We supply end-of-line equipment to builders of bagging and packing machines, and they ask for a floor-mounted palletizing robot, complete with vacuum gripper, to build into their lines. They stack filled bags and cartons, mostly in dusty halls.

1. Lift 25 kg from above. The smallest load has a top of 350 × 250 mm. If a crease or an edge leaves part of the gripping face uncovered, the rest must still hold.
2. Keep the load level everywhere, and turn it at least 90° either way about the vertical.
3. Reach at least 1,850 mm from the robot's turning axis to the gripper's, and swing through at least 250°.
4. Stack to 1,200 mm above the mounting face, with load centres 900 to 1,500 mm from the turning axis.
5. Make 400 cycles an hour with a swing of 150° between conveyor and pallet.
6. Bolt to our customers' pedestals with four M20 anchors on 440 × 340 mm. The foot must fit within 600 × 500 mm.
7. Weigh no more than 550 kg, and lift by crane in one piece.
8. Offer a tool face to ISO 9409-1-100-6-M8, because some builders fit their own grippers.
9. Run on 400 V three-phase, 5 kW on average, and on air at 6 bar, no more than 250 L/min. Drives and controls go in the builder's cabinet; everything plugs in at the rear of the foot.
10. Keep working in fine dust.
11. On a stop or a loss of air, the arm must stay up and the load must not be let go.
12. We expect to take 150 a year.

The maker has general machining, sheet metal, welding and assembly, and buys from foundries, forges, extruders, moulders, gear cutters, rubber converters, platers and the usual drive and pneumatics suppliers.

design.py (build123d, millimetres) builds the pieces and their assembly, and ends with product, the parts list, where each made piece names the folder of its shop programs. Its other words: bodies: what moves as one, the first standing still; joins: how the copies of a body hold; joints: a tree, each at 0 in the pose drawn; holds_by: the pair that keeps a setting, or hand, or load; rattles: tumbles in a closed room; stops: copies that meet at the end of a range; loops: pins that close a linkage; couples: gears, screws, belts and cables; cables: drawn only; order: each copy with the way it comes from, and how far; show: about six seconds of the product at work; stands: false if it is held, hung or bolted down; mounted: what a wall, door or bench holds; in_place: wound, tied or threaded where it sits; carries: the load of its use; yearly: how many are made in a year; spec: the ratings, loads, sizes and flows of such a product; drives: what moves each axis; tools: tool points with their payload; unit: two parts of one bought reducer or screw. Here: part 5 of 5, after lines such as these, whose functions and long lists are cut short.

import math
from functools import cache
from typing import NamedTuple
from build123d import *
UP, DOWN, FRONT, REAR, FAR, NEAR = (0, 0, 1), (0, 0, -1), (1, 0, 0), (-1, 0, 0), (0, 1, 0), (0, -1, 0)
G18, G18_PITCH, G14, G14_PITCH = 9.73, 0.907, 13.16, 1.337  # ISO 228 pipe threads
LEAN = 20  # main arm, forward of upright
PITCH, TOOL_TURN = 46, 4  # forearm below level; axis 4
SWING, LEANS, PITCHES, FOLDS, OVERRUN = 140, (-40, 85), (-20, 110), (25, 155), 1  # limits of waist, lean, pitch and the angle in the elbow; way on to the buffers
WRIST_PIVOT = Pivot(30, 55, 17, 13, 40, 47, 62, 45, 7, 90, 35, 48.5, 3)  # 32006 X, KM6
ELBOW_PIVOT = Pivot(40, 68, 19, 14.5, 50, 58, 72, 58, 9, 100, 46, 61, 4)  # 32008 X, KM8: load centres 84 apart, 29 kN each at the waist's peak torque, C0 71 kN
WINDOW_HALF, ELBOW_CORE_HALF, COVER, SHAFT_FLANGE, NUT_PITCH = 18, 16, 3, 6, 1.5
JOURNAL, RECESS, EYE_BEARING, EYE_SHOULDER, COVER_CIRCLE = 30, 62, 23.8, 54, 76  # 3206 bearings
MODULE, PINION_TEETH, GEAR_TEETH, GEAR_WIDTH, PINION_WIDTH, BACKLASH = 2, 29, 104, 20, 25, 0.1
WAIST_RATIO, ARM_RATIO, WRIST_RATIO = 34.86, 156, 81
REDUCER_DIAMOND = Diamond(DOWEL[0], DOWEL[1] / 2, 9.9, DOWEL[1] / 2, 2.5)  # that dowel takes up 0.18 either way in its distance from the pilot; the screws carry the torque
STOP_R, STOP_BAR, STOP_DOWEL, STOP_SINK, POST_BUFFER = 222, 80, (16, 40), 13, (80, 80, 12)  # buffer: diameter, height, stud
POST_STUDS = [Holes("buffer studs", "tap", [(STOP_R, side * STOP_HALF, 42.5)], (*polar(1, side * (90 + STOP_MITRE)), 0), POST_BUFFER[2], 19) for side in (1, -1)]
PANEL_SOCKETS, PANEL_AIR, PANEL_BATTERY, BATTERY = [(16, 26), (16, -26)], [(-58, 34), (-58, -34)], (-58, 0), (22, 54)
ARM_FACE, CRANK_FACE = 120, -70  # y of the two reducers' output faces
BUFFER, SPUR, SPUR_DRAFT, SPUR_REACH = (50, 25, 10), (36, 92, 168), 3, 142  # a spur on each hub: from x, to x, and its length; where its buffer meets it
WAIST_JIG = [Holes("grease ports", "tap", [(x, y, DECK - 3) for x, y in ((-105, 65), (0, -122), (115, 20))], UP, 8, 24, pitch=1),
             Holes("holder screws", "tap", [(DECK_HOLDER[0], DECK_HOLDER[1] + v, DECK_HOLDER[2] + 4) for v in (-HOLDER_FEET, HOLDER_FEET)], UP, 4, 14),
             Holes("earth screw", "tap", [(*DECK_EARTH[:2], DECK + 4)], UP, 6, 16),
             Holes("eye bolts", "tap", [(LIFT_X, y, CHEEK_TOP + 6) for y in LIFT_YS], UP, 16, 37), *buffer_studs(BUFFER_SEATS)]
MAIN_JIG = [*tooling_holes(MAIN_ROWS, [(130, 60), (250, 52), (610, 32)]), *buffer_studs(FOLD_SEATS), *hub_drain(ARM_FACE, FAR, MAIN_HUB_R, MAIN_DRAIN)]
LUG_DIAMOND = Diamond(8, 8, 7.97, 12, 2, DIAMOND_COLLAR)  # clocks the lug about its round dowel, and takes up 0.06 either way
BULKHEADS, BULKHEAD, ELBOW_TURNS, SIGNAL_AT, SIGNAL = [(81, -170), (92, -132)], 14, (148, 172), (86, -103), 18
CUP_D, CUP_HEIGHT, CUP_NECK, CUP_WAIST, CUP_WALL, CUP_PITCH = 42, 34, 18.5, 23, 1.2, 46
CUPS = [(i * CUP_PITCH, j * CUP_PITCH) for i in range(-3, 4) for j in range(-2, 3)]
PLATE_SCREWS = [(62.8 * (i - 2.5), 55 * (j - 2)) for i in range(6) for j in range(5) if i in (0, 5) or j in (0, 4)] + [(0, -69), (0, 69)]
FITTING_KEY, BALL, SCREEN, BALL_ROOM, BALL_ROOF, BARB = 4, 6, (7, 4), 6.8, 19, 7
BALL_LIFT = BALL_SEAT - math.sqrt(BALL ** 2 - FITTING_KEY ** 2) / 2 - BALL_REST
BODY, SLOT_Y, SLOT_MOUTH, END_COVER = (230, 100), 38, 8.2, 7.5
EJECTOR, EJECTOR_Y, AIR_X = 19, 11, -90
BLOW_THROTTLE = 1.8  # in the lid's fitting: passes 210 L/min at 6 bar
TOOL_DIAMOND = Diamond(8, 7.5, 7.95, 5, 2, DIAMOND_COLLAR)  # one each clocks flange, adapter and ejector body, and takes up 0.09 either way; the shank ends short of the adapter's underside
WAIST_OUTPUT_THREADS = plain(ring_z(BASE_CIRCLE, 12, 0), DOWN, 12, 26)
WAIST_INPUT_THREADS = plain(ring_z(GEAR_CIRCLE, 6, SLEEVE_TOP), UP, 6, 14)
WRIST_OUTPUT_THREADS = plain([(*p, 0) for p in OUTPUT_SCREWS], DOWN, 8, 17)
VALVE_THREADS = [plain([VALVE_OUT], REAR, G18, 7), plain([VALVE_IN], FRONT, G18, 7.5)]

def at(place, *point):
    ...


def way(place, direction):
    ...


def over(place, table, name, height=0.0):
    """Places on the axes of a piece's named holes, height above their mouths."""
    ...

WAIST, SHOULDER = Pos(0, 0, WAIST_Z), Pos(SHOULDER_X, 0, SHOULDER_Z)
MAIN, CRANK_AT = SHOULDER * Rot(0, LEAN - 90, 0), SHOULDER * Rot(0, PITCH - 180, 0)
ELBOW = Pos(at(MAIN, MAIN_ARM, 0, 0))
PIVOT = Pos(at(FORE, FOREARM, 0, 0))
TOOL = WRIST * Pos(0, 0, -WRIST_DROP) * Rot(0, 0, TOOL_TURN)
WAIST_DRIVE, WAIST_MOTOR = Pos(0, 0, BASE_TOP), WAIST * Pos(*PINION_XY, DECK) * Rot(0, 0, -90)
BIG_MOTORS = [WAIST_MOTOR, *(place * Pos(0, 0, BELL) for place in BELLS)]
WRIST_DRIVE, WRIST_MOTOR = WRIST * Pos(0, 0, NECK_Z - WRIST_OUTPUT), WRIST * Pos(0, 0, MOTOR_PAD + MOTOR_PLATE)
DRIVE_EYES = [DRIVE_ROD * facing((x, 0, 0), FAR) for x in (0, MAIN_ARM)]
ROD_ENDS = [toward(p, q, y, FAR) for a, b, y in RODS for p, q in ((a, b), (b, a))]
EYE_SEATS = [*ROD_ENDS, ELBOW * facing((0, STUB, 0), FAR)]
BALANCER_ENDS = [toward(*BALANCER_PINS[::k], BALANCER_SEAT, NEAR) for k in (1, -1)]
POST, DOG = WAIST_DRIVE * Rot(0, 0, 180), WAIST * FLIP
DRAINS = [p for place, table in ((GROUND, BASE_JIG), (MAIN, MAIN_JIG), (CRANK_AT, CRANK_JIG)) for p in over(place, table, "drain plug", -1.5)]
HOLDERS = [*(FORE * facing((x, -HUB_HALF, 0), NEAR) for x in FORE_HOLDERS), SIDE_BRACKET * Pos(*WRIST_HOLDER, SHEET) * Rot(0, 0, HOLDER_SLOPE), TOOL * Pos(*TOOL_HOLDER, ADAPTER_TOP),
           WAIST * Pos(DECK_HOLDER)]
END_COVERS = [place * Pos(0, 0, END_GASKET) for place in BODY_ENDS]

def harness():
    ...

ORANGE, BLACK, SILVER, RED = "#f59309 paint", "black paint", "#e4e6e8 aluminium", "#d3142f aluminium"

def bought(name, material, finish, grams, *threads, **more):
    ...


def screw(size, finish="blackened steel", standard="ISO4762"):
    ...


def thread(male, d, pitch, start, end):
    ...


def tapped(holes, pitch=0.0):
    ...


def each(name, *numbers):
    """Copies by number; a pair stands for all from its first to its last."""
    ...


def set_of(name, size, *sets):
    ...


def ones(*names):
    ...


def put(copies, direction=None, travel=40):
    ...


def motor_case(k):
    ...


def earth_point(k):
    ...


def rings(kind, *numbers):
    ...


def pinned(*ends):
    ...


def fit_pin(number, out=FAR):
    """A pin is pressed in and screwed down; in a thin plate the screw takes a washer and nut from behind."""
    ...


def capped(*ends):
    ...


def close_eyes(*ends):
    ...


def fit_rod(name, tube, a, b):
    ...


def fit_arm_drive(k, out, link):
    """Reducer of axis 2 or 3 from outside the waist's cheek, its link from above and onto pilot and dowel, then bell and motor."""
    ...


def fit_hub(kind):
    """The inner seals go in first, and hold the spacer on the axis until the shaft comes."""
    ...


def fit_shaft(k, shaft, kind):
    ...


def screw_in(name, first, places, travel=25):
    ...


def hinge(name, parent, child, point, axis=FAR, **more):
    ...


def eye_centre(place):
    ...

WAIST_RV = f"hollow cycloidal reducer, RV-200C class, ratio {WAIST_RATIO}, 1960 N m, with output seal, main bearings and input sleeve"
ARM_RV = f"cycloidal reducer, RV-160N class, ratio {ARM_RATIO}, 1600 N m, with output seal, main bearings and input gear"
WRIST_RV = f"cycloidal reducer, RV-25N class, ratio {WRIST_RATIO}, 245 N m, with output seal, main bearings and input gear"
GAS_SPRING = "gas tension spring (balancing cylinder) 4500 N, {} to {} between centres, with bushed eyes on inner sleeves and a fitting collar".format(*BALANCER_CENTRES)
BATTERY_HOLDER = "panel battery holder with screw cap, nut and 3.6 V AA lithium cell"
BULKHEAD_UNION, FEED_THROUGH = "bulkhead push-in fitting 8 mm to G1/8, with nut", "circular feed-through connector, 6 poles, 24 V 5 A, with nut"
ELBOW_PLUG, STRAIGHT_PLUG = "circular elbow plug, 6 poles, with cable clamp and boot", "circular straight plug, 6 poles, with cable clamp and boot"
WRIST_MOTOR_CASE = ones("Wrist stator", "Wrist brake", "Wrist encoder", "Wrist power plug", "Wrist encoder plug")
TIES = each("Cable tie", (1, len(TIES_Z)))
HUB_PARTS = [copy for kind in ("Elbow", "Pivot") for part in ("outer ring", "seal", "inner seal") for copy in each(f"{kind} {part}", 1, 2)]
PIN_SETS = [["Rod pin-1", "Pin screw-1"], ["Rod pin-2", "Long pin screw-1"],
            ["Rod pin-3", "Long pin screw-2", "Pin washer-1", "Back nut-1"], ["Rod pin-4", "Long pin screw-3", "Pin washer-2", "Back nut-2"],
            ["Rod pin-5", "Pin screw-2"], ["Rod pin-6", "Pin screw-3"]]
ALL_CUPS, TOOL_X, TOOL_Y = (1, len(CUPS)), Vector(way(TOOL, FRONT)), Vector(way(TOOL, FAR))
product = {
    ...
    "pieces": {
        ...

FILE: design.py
        "Waist reducer carrier": bought(WAIST_RV, "steel", "steel", 32000, tapped(WAIST_OUTPUT_THREADS)),
        "Waist reducer input": bought(WAIST_RV, "steel", "steel", 2600, tapped(WAIST_INPUT_THREADS)),
        "Arm reducer case": bought(ARM_RV, "steel", ORANGE, 7700),
        "Arm reducer carrier": bought(ARM_RV, "steel", "steel", 14400),
        "Arm reducer input": bought(ARM_RV, "steel", "steel", 800),
        "Wrist reducer case": bought(WRIST_RV, "steel", ORANGE, 1300),
        "Wrist reducer carrier": bought(WRIST_RV, "steel", "steel", 2500, tapped(WRIST_OUTPUT_THREADS)),
        "Wrist reducer input": bought(WRIST_RV, "steel", "steel", 330),
        "Balancer cylinder": bought(GAS_SPRING, "steel", BLACK, 1800),
        "Balancer rod": bought(GAS_SPRING, "steel", "chrome", 1000),
        "Balancer sleeve": bought(GAS_SPRING, "steel", "steel", 48),
        **{f"{kind} {ring} ring": bought(name, "bearing steel 100Cr6", "steel", grams) for kind, name, *masses in (
            ("Pivot", "tapered roller bearing 32006 X, 30 x 55 x 17", 115, 55), ("Elbow", "tapered roller bearing 32008 X, 40 x 68 x 19", 185, 90),
            ("Drive", "sealed spherical roller bearing BS2-2206-2RS, 30 x 62 x 25", 190, 150)) for ring, grams in zip(("inner", "outer"), masses)},
        "Eye inner ring": bought("double-row angular contact ball bearing 3206-2RS, 30 x 62 x 23.8", "bearing steel 100Cr6", "steel", 120),
        "Eye outer ring": bought("double-row angular contact ball bearing 3206-2RS, 30 x 62 x 23.8", "bearing steel 100Cr6", "steel", 170),
        "Pivot seal": bought("radial shaft seal 40 x 62 x 7", "rubber NBR", "black rubber", 18),
        "Elbow seal": bought("radial shaft seal 50 x 72 x 7", "rubber NBR", "black rubber", 22),
        "Pivot inner seal": bought("grease seal G 40 x 47 x 4", "rubber NBR", "black rubber", 3),
        "Elbow inner seal": bought("grease seal G 50 x 58 x 4", "rubber NBR", "black rubber", 4),
        "Tube seal": bought("radial shaft seal 60 x 75 x 8", "rubber NBR", "black rubber", 20),
        **{name: bought("locknut KM6, M30 x 1.5, self-locking", "steel", "steel", 43, thread(False, JOURNAL, NUT_PITCH, 0, WRIST_PIVOT.nut)) for name in ("Pivot nut", "Tail nut", "Pin nut")},
        "Elbow nut": bought("locknut KM8, M40 x 1.5, self-locking", "steel", "steel", 85, thread(False, ELBOW_PIVOT.journal, NUT_PITCH, 0, ELBOW_PIVOT.nut)),
        "Thrust washer": bought("PTFE-faced thrust washer 52 x 78 x 2", "steel", "steel", 38),
        "Eye bolt": bought("lifting eye bolt DIN 580 M16, 700 kg", "steel", "zinc steel", 280, thread(True, 16, 2, 0, -27)),
        "Slot nut": bought("T-slot nut M6 for an 8 mm slot, with spring ball", "steel", "zinc steel", 9, thread(False, 6, 1, -4, 2)),
        "Circlip": bought("circlip for bores DIN 472 62 x 2", "spring steel", "blackened steel", 12, flexible=True),
        "Pin washer": bought("shaft end washer 10.5 x 40 x 4", "steel", "zinc steel", 37),
        "Buffer": bought("polyurethane stop buffer 50 x 25, 90 Shore A, on a steel base with M10 stud", "rubber", "black rubber", 105, thread(True, BUFFER[2], 1.5, 0, -18)),
        "Post buffer": bought("cellular polyurethane crane buffer 80 x 80, 800 J at 32 kN, with M12 stud", "rubber", "black rubber", 400, thread(True, POST_BUFFER[2], 1.75, 0, -18)),
        "Earth lug": bought("right-angle ring terminal M6 for the 2.5 mm2 earth wire", "copper", "tin", 2),
        "Cable clamp liner": bought("split cable grommet 26 mm, gripping 24 to 25", "rubber NBR", "black rubber", 3),
        "Pinion washer": bought("shaft end washer 6.6 x 30 x 3", "steel", "blackened steel", 16),
        "Oil plug": bought("screw plug DIN 908 M8 x 1 with seal", "steel", ORANGE, 5, thread(True, 8, 1, 0, -8)),
        "Grease plug": bought("taper screw plug DIN 906 M8 x 1", "steel", "zinc steel", 2, thread(True, 8, 1, 0, -8)),
        "Base socket": bought("modular heavy-duty panel connector, size 16B, four modules of 3 x 40 A and 4 x 10 A, and earth, 690 V, keyed", "aluminium", "grey paint", 300),
        "Encoder socket": bought("heavy-duty panel connector, size 16B, 32 poles and screen, 10 A, keyed", "aluminium", "grey paint", 240),
        "Battery holder": bought(BATTERY_HOLDER, "PA6", "black plastic", 32, thread(True, BATTERY[0], 1, 0, -12)),
        "Battery nut": bought(BATTERY_HOLDER, "PA6", "black plastic", 1, thread(False, BATTERY[0], 1, 0, 4)),
        "Cable bush": bought("split cable clamp insert 56 mm, six ways", "rubber NBR", "black rubber", 42),
        "Wrist cable clamp": bought("split cable clamp insert 26 mm, two ways", "rubber NBR", "black rubber", 9),
        "Hub grommet": bought("push-in cable grommet 120 mm", "rubber NBR", "black rubber", 40),
        "Tube grommet": bought("push-in cable grommet 52 mm", "rubber NBR", "black rubber", 5),
        "Base cable clamp": bought("split cable clamp insert 54 mm, eight ways", "rubber NBR", "black rubber", 38),
        "Cheek cable clamp": bought("split cable clamp insert 36 mm, two ways", "rubber NBR", "black rubber", 15),
        "Conduit holder": bought("hinged conduit holder and cable clamp 26 mm", "aluminium", "zinc steel", 25),
        "Cable tie": bought("cable tie 100 x 2.5", "PA6", "black plastic", 0.2, flexible=True),
        "Conduit end": bought("conduit end sleeve 26 mm", "PA6", "#a4a6aa plastic", 9),
        "Bulkhead": bought(BULKHEAD_UNION, "brass", "nickel", 18, thread(True, BULKHEAD, 1, 0, 16), thread(False, G18, G18_PITCH, -3, 5)),
        "Bulkhead nut": bought(BULKHEAD_UNION, "brass", "nickel", 3, thread(False, BULKHEAD, 1, 0, 4)),
        "Air elbow": bought("swivel push-in elbow G1/8, 8 mm", "PBT", "#ece9e0 plastic", 12, thread(True, G18, G18_PITCH, 0, -6)),
        "Valve fitting": bought("push-in fitting G1/8, 8 mm", "brass", "nickel", 14, thread(True, G18, G18_PITCH, 0, -5)),
        "Lid fitting": bought(f"short push-in fitting G1/8, 8 mm, with {BLOW_THROTTLE} mm throttle", "brass", "nickel", 8, thread(True, G18, G18_PITCH, 0, -5)),
        "Switch fitting": bought("push-in fitting M5, 4 mm", "brass", "nickel", 4, thread(True, 5, 0.8, 0, -5)),
        "Signal socket": bought(FEED_THROUGH, "zinc", "nickel", 25, thread(True, SIGNAL, 1, 0, 16), thread(True, SIGNAL, 1, -3, -11)),
        "Signal nut": bought(FEED_THROUGH, "zinc", "nickel", 4, thread(False, SIGNAL, 1, 0, 4)),
        "Elbow plug": bought(ELBOW_PLUG, "zinc", "chrome", 60, thread(False, SIGNAL, 1, 1, 8)),
        "Elbow plug boot": bought(ELBOW_PLUG, "rubber", "black rubber", 3),
        "Straight plug": bought(STRAIGHT_PLUG, "zinc", "chrome", 35, thread(False, SIGNAL, 1, 1, 8)),
        "Straight plug boot": bought(STRAIGHT_PLUG, "rubber", "black rubber", 3),
        **{name: bought(f"2/2 solenoid valve G1/8, normally {rest}, 600 L/min, 24 V 1 W, 7 bar", "aluminium", "#e6e0d6 plastic", 70, *(tapped(holes, G18_PITCH) for holes in VALVE_THREADS))
           for name, rest in (("Blow-off valve", "closed"), ("Vacuum valve", "open"))},
        "Vacuum switch": bought("vacuum switch 0 to -100 kPa, 24 V PNP, 4 mm push-in port", "PBT", "black plastic", 8),
        "Ejector": bought("three-stage vacuum ejector cartridge 19 mm with O-rings and non-return flaps, 360 L/min suction for 105 L/min at 6 bar", "acetal (POM)", "dark grey plastic", 55),
        "Silencer": bought("exhaust silencer G1/4", "brass", "brass", 18, thread(True, G14, G14_PITCH, 0, -7)),
        "Screen": bought("press-in filter screen 7 x 4", "brass", "brass", 0.4),
        "Sealing washer": bought("sealing washer G1/4", "PA6", "#d8d6d2 plastic", 0.3),
        "Valve ball": {"bought": "BALL 6", "rattles": True},
        **{f"{name} O-ring": {"bought": f"ORING {size}"} for name, size in (("Port", "40x2"), ("Waist", "285x3"), ("Tube", "57x2"), ("Motor", "110x2"), ("Bell", "175x3"), ("Hub", "158x2"),
                                                                           ("Drain", "9x2"), ("Neck", "110x2"), ("Motor plate", "60x2"), ("Wrist motor", "70x2"))},
        "Gap washer": {"bought": "ISO7089 M5"},
        "Earth washer": {"bought": "ISO7089 M6"},
        "Back nut": {"bought": "ISO7040 M10"},
        "Lug dowel": {"bought": "ISO2338 8x30"},
        "Tool dowel": {"bought": "ISO2338 8x16"},
        "Stop dowel": {"bought": "ISO2338 16x40"},
        # Each diamond pin is pressed in with a relieved side toward its pilot or round dowel
        **{name: bought(f"diamond locating pin, hardened and ground, shank {p.d} p6 x {p.shank:g}, head {p.head_d} x {p.head:g} with lands of {p.land}", "steel", "steel", grams)
           for name, p, grams in (("Reducer dowel", REDUCER_DIAMOND, 10), ("Lug diamond pin", LUG_DIAMOND, 7), ("Tool diamond pin", TOOL_DIAMOND, 4))},
        # All screws but the earth screws are set with thread locker, which also seals those that pass a grease room's wall
        "Earth screw": screw("M6x12", "zinc steel"), "Drive pin screw": screw("M10x70"), "Pin screw": screw("M10x55"), "Long pin screw": screw("M10x60"),
        "Dog screw": screw("M12x90"), "Post screw": screw("M12x90"), "Case screw": screw("M8x35"), "Hanger screw": screw("M6x12"), "Slot screw": screw("M6x12", "stainless steel"),
        "Panel screw": screw("M5x12"), "Socket screw": screw("M4x8"), "Base screw": screw("M12x50"), "Gear screw": screw("M6x30"), "Pinion screw": screw("M6x16"),
        "Waist screw": screw("M16x65"), "Motor screw": screw("M8x25"), "Arm input screw": screw("M6x60"), "Hub screw": screw("M12x110"), "Shaft screw": screw("M5x16"),
        "Wrist input screw": screw("M6x90"), "Motor plate screw": screw("M6x20"), "Wrist motor screw": screw("M5x16"), "Bracket screw": screw("M6x12"),
        "Holder screw": screw("M4x12"), "Short holder screw": screw("M4x8"), "Flange screw": screw("M8x30"), "Valve screw": screw("M3x30"), "Switch screw": screw("M3x10"),
        "Bell screw": screw("M10x70", ORANGE), "Cover screw": screw("M5x12", ORANGE), "Cap screw": screw("M5x12", ORANGE), "Lug screw": screw("M10x35", ORANGE),
        "Neck screw": screw("M5x25", ORANGE),
        **{name: screw(size, "stainless steel", "ISO10642") for name, size in (("Adapter screw", "M8x20"), ("End screw", "M5x20"), ("Body screw", "M6x20"), ("Plate screw", "M5x25"))},
    },
    "bodies": {
        "base": ["Base-1"],
        "waist": [*ones("Waist", "Waist reducer case", "Tube seal", "Waist O-ring", "Stop dog"), *each("Waist screw", (1, 8)), *motor_case(1), *motor_case(2), *motor_case(3), *each("Motor screw", (1, 12)),
                  *each("Arm reducer case", 1, 2), *each("Motor bell", 1, 2), *each("Bell screw", (1, 24)), *each("Oil plug", (1, 4)), *each("Grease plug", (1, 3)),
                  *each("Cheek cable clamp", 1, 2), *pinned(1), *PIN_SETS[4], "Pin nut-6", "Balancer sleeve-1", *each("Dog screw", (1, 3)), *each("Buffer", (1, 4)),
                  *each("Motor O-ring", (1, 3)), *each("Bell O-ring", 1, 2), "Conduit holder-5", "Cable clamp liner-2", *each("Holder screw", 7, 8),
                  *earth_point(2), "Stop dowel-2", *each("Reducer dowel", (2, 4)), *each("Case screw", (1, 4)), *each("Eye bolt", 1, 2)],
        "centre gear": [*ones("Centre gear", "Waist reducer input"), *each("Gear screw", (1, 6))],
        "waist rotor": ones("Motor rotor", "Pinion", "Pinion washer", "Pinion screw"),
        "shoulder rotor": ["Motor rotor-2", "Arm reducer input-1", "Arm input screw-1"],
        "elbow rotor": ["Motor rotor-3", "Arm reducer input-2", "Arm input screw-2"],
        "main arm": [*ones("Main arm", "Arm reducer carrier", "Hub O-ring", "Hub grommet", "Cable bush", "Elbow shaft", "Elbow spacer", "Elbow sleeve", "Elbow nut", "Elbow cover"), *set_of("Hub screw", 9, 1),
                     *set_of("Shaft screw", 6, 1), *set_of("Cover screw", 6, 1), *each("Elbow inner ring", 1, 2), "Eye inner ring-5", *each("Pin nut", 5, 7), *PIN_SETS[5], "Balancer sleeve-2",
                     *each("Buffer", (5, 7)), *earth_point(3), "Reducer dowel-5", "Grease plug-9"],
        "crank": [*ones("Crank", "Drive pin", "Drive pin screw", "Drive inner ring", "Thrust washer"), "Arm reducer carrier-2", "Hub O-ring-2", *set_of("Hub screw", 9, 2),
                  "Pin nut-8", "Reducer dowel-6", "Grease plug-10"],
        "drive rod": [*ones("Drive rod", "Circlip"), *each("Drive outer ring", 1, 2), "Eye cap-6", *set_of("Cap screw", 4, 6)],
        "forearm": [*ones("Forearm", "Wrist cable clamp", "Tail pin", "Tail sleeve", "Tail nut"), "Drive inner ring-2", *set_of("Shaft screw", 6, 3), *HUB_PARTS, *earth_point(4),
                    *each("Conduit holder", 1, 2), *each("Holder screw", (1, 4))],
        "lower rod": ["Lower tube-1", *each("Rod eye", 1, 2), *capped(1, 2)],
        "triangle": ["Triangle-1", *pinned(2, 3), *capped(5)],
        "upper rod": ["Upper tube-1", *each("Rod eye", 3, 4), *capped(3, 4)],
        "balancer cylinder": ["Balancer cylinder-1"],
        "balancer rod": ["Balancer rod-1"],
        "wrist": [*ones("Wrist housing", "Wrist shaft", "Wrist lug", "Wrist reducer case", "Motor plate", "Side bracket", "Front bracket", "Conduit end", "Signal socket", "Signal nut",
                        "Elbow plug", "Straight plug", "Elbow plug boot", "Straight plug boot"), *WRIST_MOTOR_CASE, *ones("Pivot spacer", "Pivot sleeve", "Pivot nut"), "Wrist cable clamp-2",
                  *each("Oil plug", 5, 6), *each("Grease plug", (4, 7)), *ones("Neck O-ring", "Motor plate O-ring", "Wrist motor O-ring"),
                  "Conduit holder-3", *each("Pivot cover", 1, 2), *set_of("Shaft screw", 6, 2), *set_of("Cover screw", 6, 2, 3), *each("Pivot inner ring", 1, 2), *pinned(4),
                  *ones("Lug dowel", "Lug diamond pin"), *each("Lug screw", (1, 3)), *each("Neck screw", (1, 16)), *each("Motor plate screw", (1, 4)), *each("Wrist motor screw", (1, 4)),
                  *each("Bracket screw", (1, 4)), *each("Short holder screw", 1, 2), *each("Bulkhead", 3, 4), *each("Bulkhead nut", 3, 4), *each("Air elbow", 1, 2), *TIES],
        "wrist rotor": ones("Wrist rotor", "Wrist reducer input", "Wrist input screw"),

        "tool": [*ones("Tool flange", "Wrist reducer carrier", "Adapter plate", "Ejector body", "End cover", "Exhaust cover", "Lid", "Port O-ring", "Manifold gasket", "Valve plate",
                       "Cup plate", "Blow-off valve", "Vacuum valve", "Cable clamp liner", "Lid fitting", "Switch fitting", "Vacuum switch"), *each("Flange screw", (1, 6)), *each("Adapter screw", (1, 6)),
                 *(c for name in ("End screw", "Body screw", "Valve screw", "Slot nut", "Slot screw") for c in each(name, (1, 4))), *each("Plate screw", (1, len(PLATE_SCREWS))),
                 *each("Gap washer", (1, len(PLATE_SCREWS))), *each("Air elbow", (3, 5)), "Conduit holder-4", *each("Holder screw", 5, 6), "Tool dowel-1", *each("Tool diamond pin", (1, 3)),
                 *(c for name in ("Ejector", "End gasket", "Silencer", "Valve fitting", "Switch screw") for c in each(name, 1, 2)),
                 *(c for name in ("Screen", "Sealing washer", "Cup fitting", "Cup") for c in each(name, ALL_CUPS))],
        "valve balls": each("Valve ball", ALL_CUPS),
    },
    "joins": [
        *([pin[0], link, "press"] for pin, link in zip(PIN_SETS, ones("Waist", "Triangle", "Triangle", "Wrist lug", "Waist", "Main arm"))),
        *([s, f, "press"] for s, f in zip(each("Screen", ALL_CUPS), each("Cup fitting", ALL_CUPS))),
        *([f"Rod eye-{2 * k + end}", tube, "weld"] for k, tube in enumerate(ones("Lower tube", "Upper tube")) for end in (1, 2)),  # MAG fillet all round, in a jig
        *([copy, f"{host}-1", "press"] for host, copies in (
            ("Base", ones("Stop dowel", "Reducer dowel")), ("Harness hanger", ["Base cable clamp-1"]), ("Cable tube", ["Tube grommet-1"]),
            ("Waist", ["Tube seal-1", "Stop dowel-2", *each("Reducer dowel", (2, 4)), *each("Cheek cable clamp", 1, 2)]),
            ("Main arm", [*ones("Cable bush", "Hub grommet"), "Reducer dowel-5"]), ("Crank", ["Drive pin-1", "Reducer dowel-6"]), ("Drive rod", each("Drive outer ring", 1, 2)),
            ("Forearm", [*HUB_PARTS, "Wrist cable clamp-1"]), ("Wrist housing", [*ones("Lug dowel", "Lug diamond pin"), "Wrist cable clamp-2"]),
            ("Wrist reducer carrier", ["Tool diamond pin-1"]), ("Adapter plate", ["Tool dowel-1", *each("Tool diamond pin", 2, 3)])) for copy in copies),
        ["Conduit end-1", "Conduit holder-3", "clamp"],
        *([tie, "Front bracket-1", "tie"] for tie in TIES),
        *([c, f, "snap"] for c, f in zip(each("Cup", ALL_CUPS), each("Cup fitting", ALL_CUPS))),
    ],
    # The controller also keeps the forearm, and with it the crank, between 20 degrees above level and 110 below; the ranges leave this coupled limit out
    "joints": [
        hinge("waist", "base", "waist", WAIST.position, UP, range=[-SWING, SWING]),
        hinge("shoulder", "waist", "main arm", at(SHOULDER, 0, ARM_FACE, 0), range=[a - LEAN for a in LEANS], after={"elbow": (sum(PITCHES) - sum(LEANS)) / 2 - PITCH + LEAN}),
        hinge("elbow", "main arm", "forearm", ELBOW.position, range=[90 + LEAN - PITCH - a for a in FOLDS[::-1]], after={"shoulder": sum(PITCHES) / 2 - LEAN}),
        hinge("crank", "waist", "crank", at(SHOULDER, 0, CRANK_FACE, 0)),
        hinge("wrist pivot", "forearm", "wrist", PIVOT.position),
        hinge("tool turn", "wrist", "tool", WRIST_DRIVE.position, UP, range=[-180 - TOOL_TURN, 180 - TOOL_TURN]),
        hinge("drive rod", "crank", "drive rod", DRIVE_EYES[0].position),
        hinge("lower rod", "waist", "lower rod", eye_centre(ROD_ENDS[0])),
        hinge("triangle", "main arm", "triangle", eye_centre(EYE_SEATS[4])),
        hinge("upper rod", "triangle", "upper rod", eye_centre(ROD_ENDS[2])),
        hinge("balancer swing", "waist", "balancer cylinder", eye_centre(BALANCER_ENDS[0])),
        {"name": "balancer stroke", "type": "slide", "on": "balancer cylinder", "moves": "balancer rod", "at": eye_centre(BALANCER_ENDS[0]), "axis": way(BALANCER_ENDS[0], FRONT)},
        hinge("centre gear", "waist", "centre gear", WAIST.position, UP),
        hinge("waist rotor", "waist", "waist rotor", WAIST_MOTOR.position, UP),
        hinge("shoulder rotor", "waist", "shoulder rotor", BIG_MOTORS[1].position),
        hinge("elbow rotor", "waist", "elbow rotor", BIG_MOTORS[2].position),
        hinge("wrist rotor", "wrist", "wrist rotor", WRIST_MOTOR.position, UP),
        {"name": "cup valves", "type": "slide", "on": "tool", "moves": "valve balls", "at": at(TOOL, 0, 0, CUP_HEIGHT), "axis": UP, "range": [0, BALL_LIFT], "holds_by": "load"},
    ],
    "stops": [{"joint": "cup valves", "at": 0, "between": ["Valve ball-18", "Screen-18"]}, {"joint": "cup valves", "at": BALL_LIFT, "between": ["Valve ball-18", "Cup fitting-18"]}],
    "loops": [{"between": pair, "at": list(point), "axis": FAR} for pair, point in (
        (["drive rod", "forearm"], DRIVE_EYES[1].position), (["lower rod", "triangle"], eye_centre(ROD_ENDS[1])), (["upper rod", "wrist"], eye_centre(ROD_ENDS[3])),
        (["balancer rod", "main arm"], eye_centre(BALANCER_ENDS[1])))],
    "couples": [
        {"follows": "centre gear", "drive": "waist", "ratio": -WAIST_RATIO, "between": ["Waist reducer input-1", "Waist reducer carrier-1"], "unit": True},
        {"follows": "waist rotor", "drive": "centre gear", "ratio": -GEAR_TEETH / PINION_TEETH, "between": ["Pinion-1", "Centre gear-1"]},
        {"follows": "shoulder rotor", "drive": "shoulder", "ratio": ARM_RATIO, "between": ["Arm reducer input-1", "Arm reducer carrier-1"], "unit": True},
        {"follows": "elbow rotor", "drive": "crank", "ratio": ARM_RATIO, "between": ["Arm reducer input-2", "Arm reducer carrier-2"], "unit": True},
        {"follows": "wrist rotor", "drive": "tool turn", "ratio": WRIST_RATIO, "between": ["Wrist reducer input-1", "Wrist reducer carrier-1"], "unit": True},
    ],
    # Rated: motor torque x ratio x 0.8, or the reducer's rating if that is less. Peak: 2.5 times that.
    # Within the limits, weight and payload ask 900 N m of the shoulder's drive, of which the balancer takes 700, and 600 N m of the elbow's.
    "drives": [
        {"joint": "waist", "by": ["Motor stator-1", "Motor rotor-1"], "rated": 1500, "peak": 3750, "speed": 120, "brake": True},
        {"joint": "shoulder", "by": ["Motor stator-2", "Motor rotor-2"], "rated": 1600, "peak": 4000, "speed": 95, "brake": True},
        {"joint": "elbow", "by": ["Motor stator-3", "Motor rotor-3"], "rated": 1600, "peak": 4000, "speed": 95, "brake": True, "with": "shoulder"},  # through crank and drive rod
        {"joint": "tool turn", "by": ["Wrist stator-1", "Wrist rotor-1"], "rated": 205, "peak": 515, "speed": 220, "brake": True},
    ],
    "tools": [{"on": "Valve plate-1", "at": at(TOOL, 0, 0, 0), "payload_kg": 25}],
    "carries": [{"on": ["Valve plate-1"], "newtons": 250}],  # the load hangs from it by the cups and their vacuum
    # Supplies, all from the cabinet, through the two sockets and two bulkheads of the base panel:
    #   400 V three-phase from four servo drives, on 40 A contacts: 8.5 A rated and 21 A peak to each of axes 1 to 3 (9 mm cables, 1.5 mm2), 2.5 A and 7 A to axis 4 (8 mm cable).
    #   Earth: from the power socket to a screw of its own in base, waist, main arm and forearm, and to each motor's case in its power cable; axis 4's case earths the wrist.
    #   24 V 4 A brake rail: one output of each drive, on a pair in that motor's power cable. A second pair takes the thermal protector to the drive's input.
    #   5 V 0.3 A for each encoder: from its drive, on its own 6 mm cable.
    #   3.6 V backup: from the cell in the panel to the four encoder cables behind their socket, so that the robot keeps its zero when it is unplugged.
    #   24 V 0.5 A tool rail: two outputs (vacuum and blow-off valve) and one input (vacuum switch), on the 9 mm signal cable and its three grey leads.
    #   Air at 6 bar, 210 L/min: the clear hose feeds the vacuum valve, the black one the blow-off valve.
    #   If the air fails, the ejectors' flaps shut the vacuum in, and the switch has the controller set the load down.
    #   The cabinet's two-channel stop button removes drive torque and the brake rail; the vacuum valve is open without current, so that the load is kept.
    "cables": harness(),
    "order": [
        {"group": "waist reducer", "steps": [put(ones("Waist reducer case", "Waist reducer carrier", "Waist reducer input")), put(["Centre gear-1"], UP), put(each("Gear screw", (1, 6)), UP),
                                             put(["Waist O-ring-1"], UP)]},
        {"group": "tube", "steps": [put(["Cable tube-1"]), put(["Tube O-ring-1"], UP, 180)]},
        {"group": "base", "steps": [
            put(["Base-1"]), *(put([copy], DOWN) for copy in earth_point(1)), put(["Harness hanger-1"], DOWN, 200), put(each("Hanger screw", 1, 2), DOWN), put(["Base cable clamp-1"], REAR),
            put(ones("Stop dowel", "Reducer dowel", "Drain O-ring"), UP), put(["Stop post-1"], UP), put(each("Post screw", (1, 3)), UP, 120),
            *screw_in("Post buffer", 1, over(POST, POST_STUDS, "buffer studs")), *screw_in("Grease plug", 8, DRAINS[:1])]},
        {"group": "foot", "steps": [put(["Waist-1"]), put(["Reducer dowel-2", "Stop dowel-2"], DOWN), put(["@waist reducer"], DOWN, 90), put(each("Waist screw", (1, 8)), DOWN, 120),
                                    put(["Stop dog-1"], DOWN), put(each("Dog screw", (1, 3)), DOWN, 120), put(["@tube"], DOWN, 210), put(["@base"], DOWN, 110),
                                    put(each("Base screw", (1, 12)), DOWN, 250), put(each("Eye bolt", 1, 2), UP)]},
        put(["@foot"]), put(["Tube seal-1", *each("Grease plug", (1, 3)), "Motor O-ring-1", "Conduit holder-5"], UP), put(each("Holder screw", 7, 8), UP, 60),
        put(["Cable clamp liner-2"], FRONT), *screw_in("Buffer", 1, over(WAIST, WAIST_JIG, "buffer studs")), *(put([copy], UP) for copy in earth_point(2)),
        put(["Tube grommet-1"], UP), put(["Cheek cable clamp-1"], FAR), put(["Cheek cable clamp-2"], NEAR),
        {"group": "motor 1", "steps": [put(motor_case(1) + ["Motor rotor-1"]), put(["Pinion-1"], DOWN, 60), put(["Pinion washer-1"], DOWN), put(["Pinion screw-1"], DOWN)]},
        put(["@motor 1"], UP, 90), put(set_of("Motor screw", 4, 1), UP, 320), *fit_pin(1), *fit_pin(5, NEAR),
        {"group": "crank", "steps": [put(["Crank-1"]), put(["Drive pin-1"], FAR), put(["Drive pin screw-1"], FAR, 100), put(["Reducer dowel-6"], NEAR), *screw_in("Grease plug", 10, DRAINS[2:])]},
        *fit_arm_drive(2, NEAR, "@crank"),
        {"group": "main arm", "steps": [put(["Main arm-1"]), put(["Hub grommet-1"], NEAR), put(["Reducer dowel-5"], FAR), *screw_in("Grease plug", 9, DRAINS[1:2]),
                                        *screw_in("Buffer", 5, over(MAIN, MAIN_JIG, "buffer studs"), 60)]},
        *fit_arm_drive(1, FAR, "@main arm"), *fit_pin(6, NEAR), put(["Cable bush-1"], NEAR), *(put([copy], NEAR) for copy in earth_point(3)),
        put(ones("Balancer cylinder", "Balancer rod") + each("Balancer sleeve", 1, 2), NEAR), put(each("Pin nut", 6, 7), NEAR),  # its fitting collar holds it at this length
        {"group": "drive rod", "steps": [put(["Drive rod-1"]), put(rings("Drive", 1), FAR), put(rings("Drive", 2), FAR), put(["Circlip-1"], FAR)]},
        put(["Thrust washer-1"], FAR, 50), put(["@drive rod"], FAR, 45), put(["Pin nut-8"], FAR), put(["Eye cap-6"], FAR), put(set_of("Cap screw", 4, 6), FAR),
        {"group": "forearm", "steps": [put(["Forearm-1"]), *fit_hub("Elbow"), *fit_hub("Pivot"), put(["Wrist cable clamp-1", *each("Conduit holder", 1, 2)], NEAR),
                                       put(each("Holder screw", (1, 4)), NEAR), *(put([copy], NEAR) for copy in earth_point(4))]},
        put(["@forearm"], way(MAIN, FRONT), 160), *fit_shaft(1, "Elbow shaft-1", "Elbow"), put(["Elbow cover-1"], NEAR), put(set_of("Cover screw", 6, 1), NEAR), *fit_shaft(3, "Tail pin-1", "Tail"),
        {"group": "triangle", "steps": [put(["Triangle-1"]), *fit_pin(2), *fit_pin(3), put(rings("Eye", 5), FAR)]},
        put(["@triangle"], FAR, 50), *close_eyes(5), *fit_rod("lower rod", "Lower tube-1", 1, 2),
        put(["Wrist housing-1"], FRONT, 130), *fit_shaft(2, "Wrist shaft-1", "Pivot"), put(["Wrist cable clamp-2"], UP),
        *(put(copies, out) for k, out in ((1, NEAR), (2, FAR)) for copies in (each("Pivot cover", k), set_of("Cover screw", 6, k + 1))),
        {"group": "lug", "steps": [put(["Wrist lug-1"]), *fit_pin(4)]},
        put(ones("Lug dowel", "Lug diamond pin"), FAR), put(["@lug"], FAR), put(each("Lug screw", (1, 3)), FAR), *fit_rod("upper rod", "Upper tube-1", 3, 4),
        {"group": "reducer 4", "steps": [put(ones("Wrist reducer case", "Wrist reducer carrier")), put(["Neck O-ring-1"], UP)]},
        put(["@reducer 4"], DOWN), put(each("Neck screw", (1, 16)), DOWN, 60), put([*each("Grease plug", (4, 7)), "Motor plate O-ring-1"], UP), put(["Motor plate-1"], UP),
        put([*each("Motor plate screw", (1, 4)), "Wrist motor O-ring-1"], UP),
        {"group": "motor 4", "steps": [put(WRIST_MOTOR_CASE + ["Wrist rotor-1"]), put(["Wrist reducer input-1"], DOWN), put(["Wrist input screw-1"], DOWN, 100)]},
        put(["@motor 4"], UP, 130), put(each("Wrist motor screw", (1, 4)), UP, 180), put(["Oil plug-5"], NEAR), put(["Oil plug-6"], FAR),
        put(["Tool diamond pin-1"], DOWN), put(["Tool flange-1"], DOWN), put(each("Flange screw", (1, 6)), DOWN, 50),
        {"group": "adapter", "steps": [
            put(["Adapter plate-1"]), put(["Tool dowel-1", "Tool diamond pin-3"], DOWN), put(["Tool diamond pin-2"], UP), put(["Blow-off valve-1", "Vacuum switch-1", "Conduit holder-4"], UP),
            put(each("Valve screw", 1, 2) + each("Switch screw", 1, 2) + each("Holder screw", 5, 6), UP), put(["Valve fitting-1"], -TOOL_X), put(["Air elbow-3", "Cable clamp liner-1"], TOOL_X)]},
        put(["@adapter"], DOWN), put(each("Adapter screw", (1, 6)), DOWN),
        {"group": "ejector", "steps": [
            put(["Ejector body-1"]), put(each("Ejector", 1, 2), TOOL_X, 240), put(each("Slot nut", 1, 2), -TOOL_X), put(each("Slot nut", 3, 4), TOOL_X),
            put(["End gasket-1"], -TOOL_X), put(["End cover-1"], -TOOL_X), put(each("End screw", 1, 2), -TOOL_X),
            put(["End gasket-2"], TOOL_X), put(["Exhaust cover-1"], TOOL_X), put(each("End screw", 3, 4), TOOL_X), put(each("Silencer", 1, 2), TOOL_X), put(["Air elbow-5"], TOOL_Y)]},
        {"group": "lid", "steps": [put(["Lid-1"]), put(ones("Port O-ring", "Lid fitting", "Switch fitting") + ["Vacuum valve-1"], UP), put(each("Valve screw", 3, 4), UP),
                                   put(["Valve fitting-2"], -TOOL_X), put(["Air elbow-4"], TOOL_X)]},
        *({"group": f"cup valve-{k}", "steps": [put(each("Cup fitting", k)), put(each("Valve ball", k), DOWN), put(each("Screen", k), DOWN), put(each("Sealing washer", k), UP)]}
          for k in range(1, len(CUPS) + 1)),
        {"group": "valve deck", "steps": [put(["Valve plate-1"]), put(each("@cup valve", ALL_CUPS), DOWN), put(["Cup plate-1"], DOWN), put(["Manifold gasket-1"], UP),
                                          put(each("Gap washer", (1, len(PLATE_SCREWS))), UP)]},
        {"group": "gripper", "steps": [put(["@ejector"]), put(["@lid"], DOWN), put(each("Body screw", (1, 4)), DOWN), put(["@valve deck"], DOWN),
                                       put(each("Plate screw", (1, len(PLATE_SCREWS))), DOWN, 50), put(each("Cup", ALL_CUPS), DOWN)]},
        put(["@gripper"], DOWN), put(each("Slot screw", (1, 4)), UP, 25),
        put(["Side bracket-1"], NEAR), put(each("Bracket screw", 1, 2), NEAR),
        {"group": "conduit end", "steps": [put(["Conduit holder-3"]), put(["Conduit end-1"], way(HOLDERS[2], FRONT), 26)]},
        put(["@conduit end"], NEAR), put(each("Short holder screw", 1, 2), NEAR), put(["Front bracket-1"], NEAR), put(each("Bracket screw", 3, 4), NEAR),
        put(each("Bulkhead", 3, 4) + ["Signal socket-1"], DOWN), put(each("Bulkhead nut", 3, 4) + ["Signal nut-1"], UP), put(each("Air elbow", 1, 2), DOWN),
        put(ones("Elbow plug", "Elbow plug boot"), UP), put(ones("Straight plug", "Straight plug boot"), DOWN), {**put(TIES), "in_place": "tied"},
        {"group": "panel", "steps": [put(["Connector panel-1"]), put(ones("Base socket", "Encoder socket", "Battery holder") + each("Bulkhead", 1, 2), REAR), put(each("Socket screw", (1, 8)), REAR),
                                     put(["Battery nut-1", *each("Bulkhead nut", 1, 2)], FRONT)]},
        put(["@panel"], REAR), put(each("Panel screw", (1, 6)), REAR),
    ],
    "show": [{"move": dict(zip(("waist", "shoulder", "elbow", "tool turn"), pose)), "seconds": seconds} for pose, seconds in (
        ((-70, 0, -15, 0), 1.0), ((-70, 22, -20, 0), 0.8), ((-70, -15, -17, 0), 0.9), ((75, -5, -35, 90), 1.9), ((75, 32, -54, 90), 0.9), ((75, 10, -45, 90), 0.6), ((0, 0, 0, 0), 1.1))],
    "stands": False,
    "mounted": ["Base-1"],  # on four M20 anchors and two 8 mm floor pins, which are not drawn
    "spec": {"grams": 450000, "volts": 400, "watts": 5000, "mates": [["Tool flange-1", "PCD 100"]],
             "flows": [{"of": "air", "bar": 0.6, "in": at(TOOL, CUP_PITCH, 0, CUP_HEIGHT - BARB + 1), "out": at(END_COVERS[1], EJECTOR_Y, 0, END_COVER + 2),
                        "open": {"cup valves": 0}}]},
}
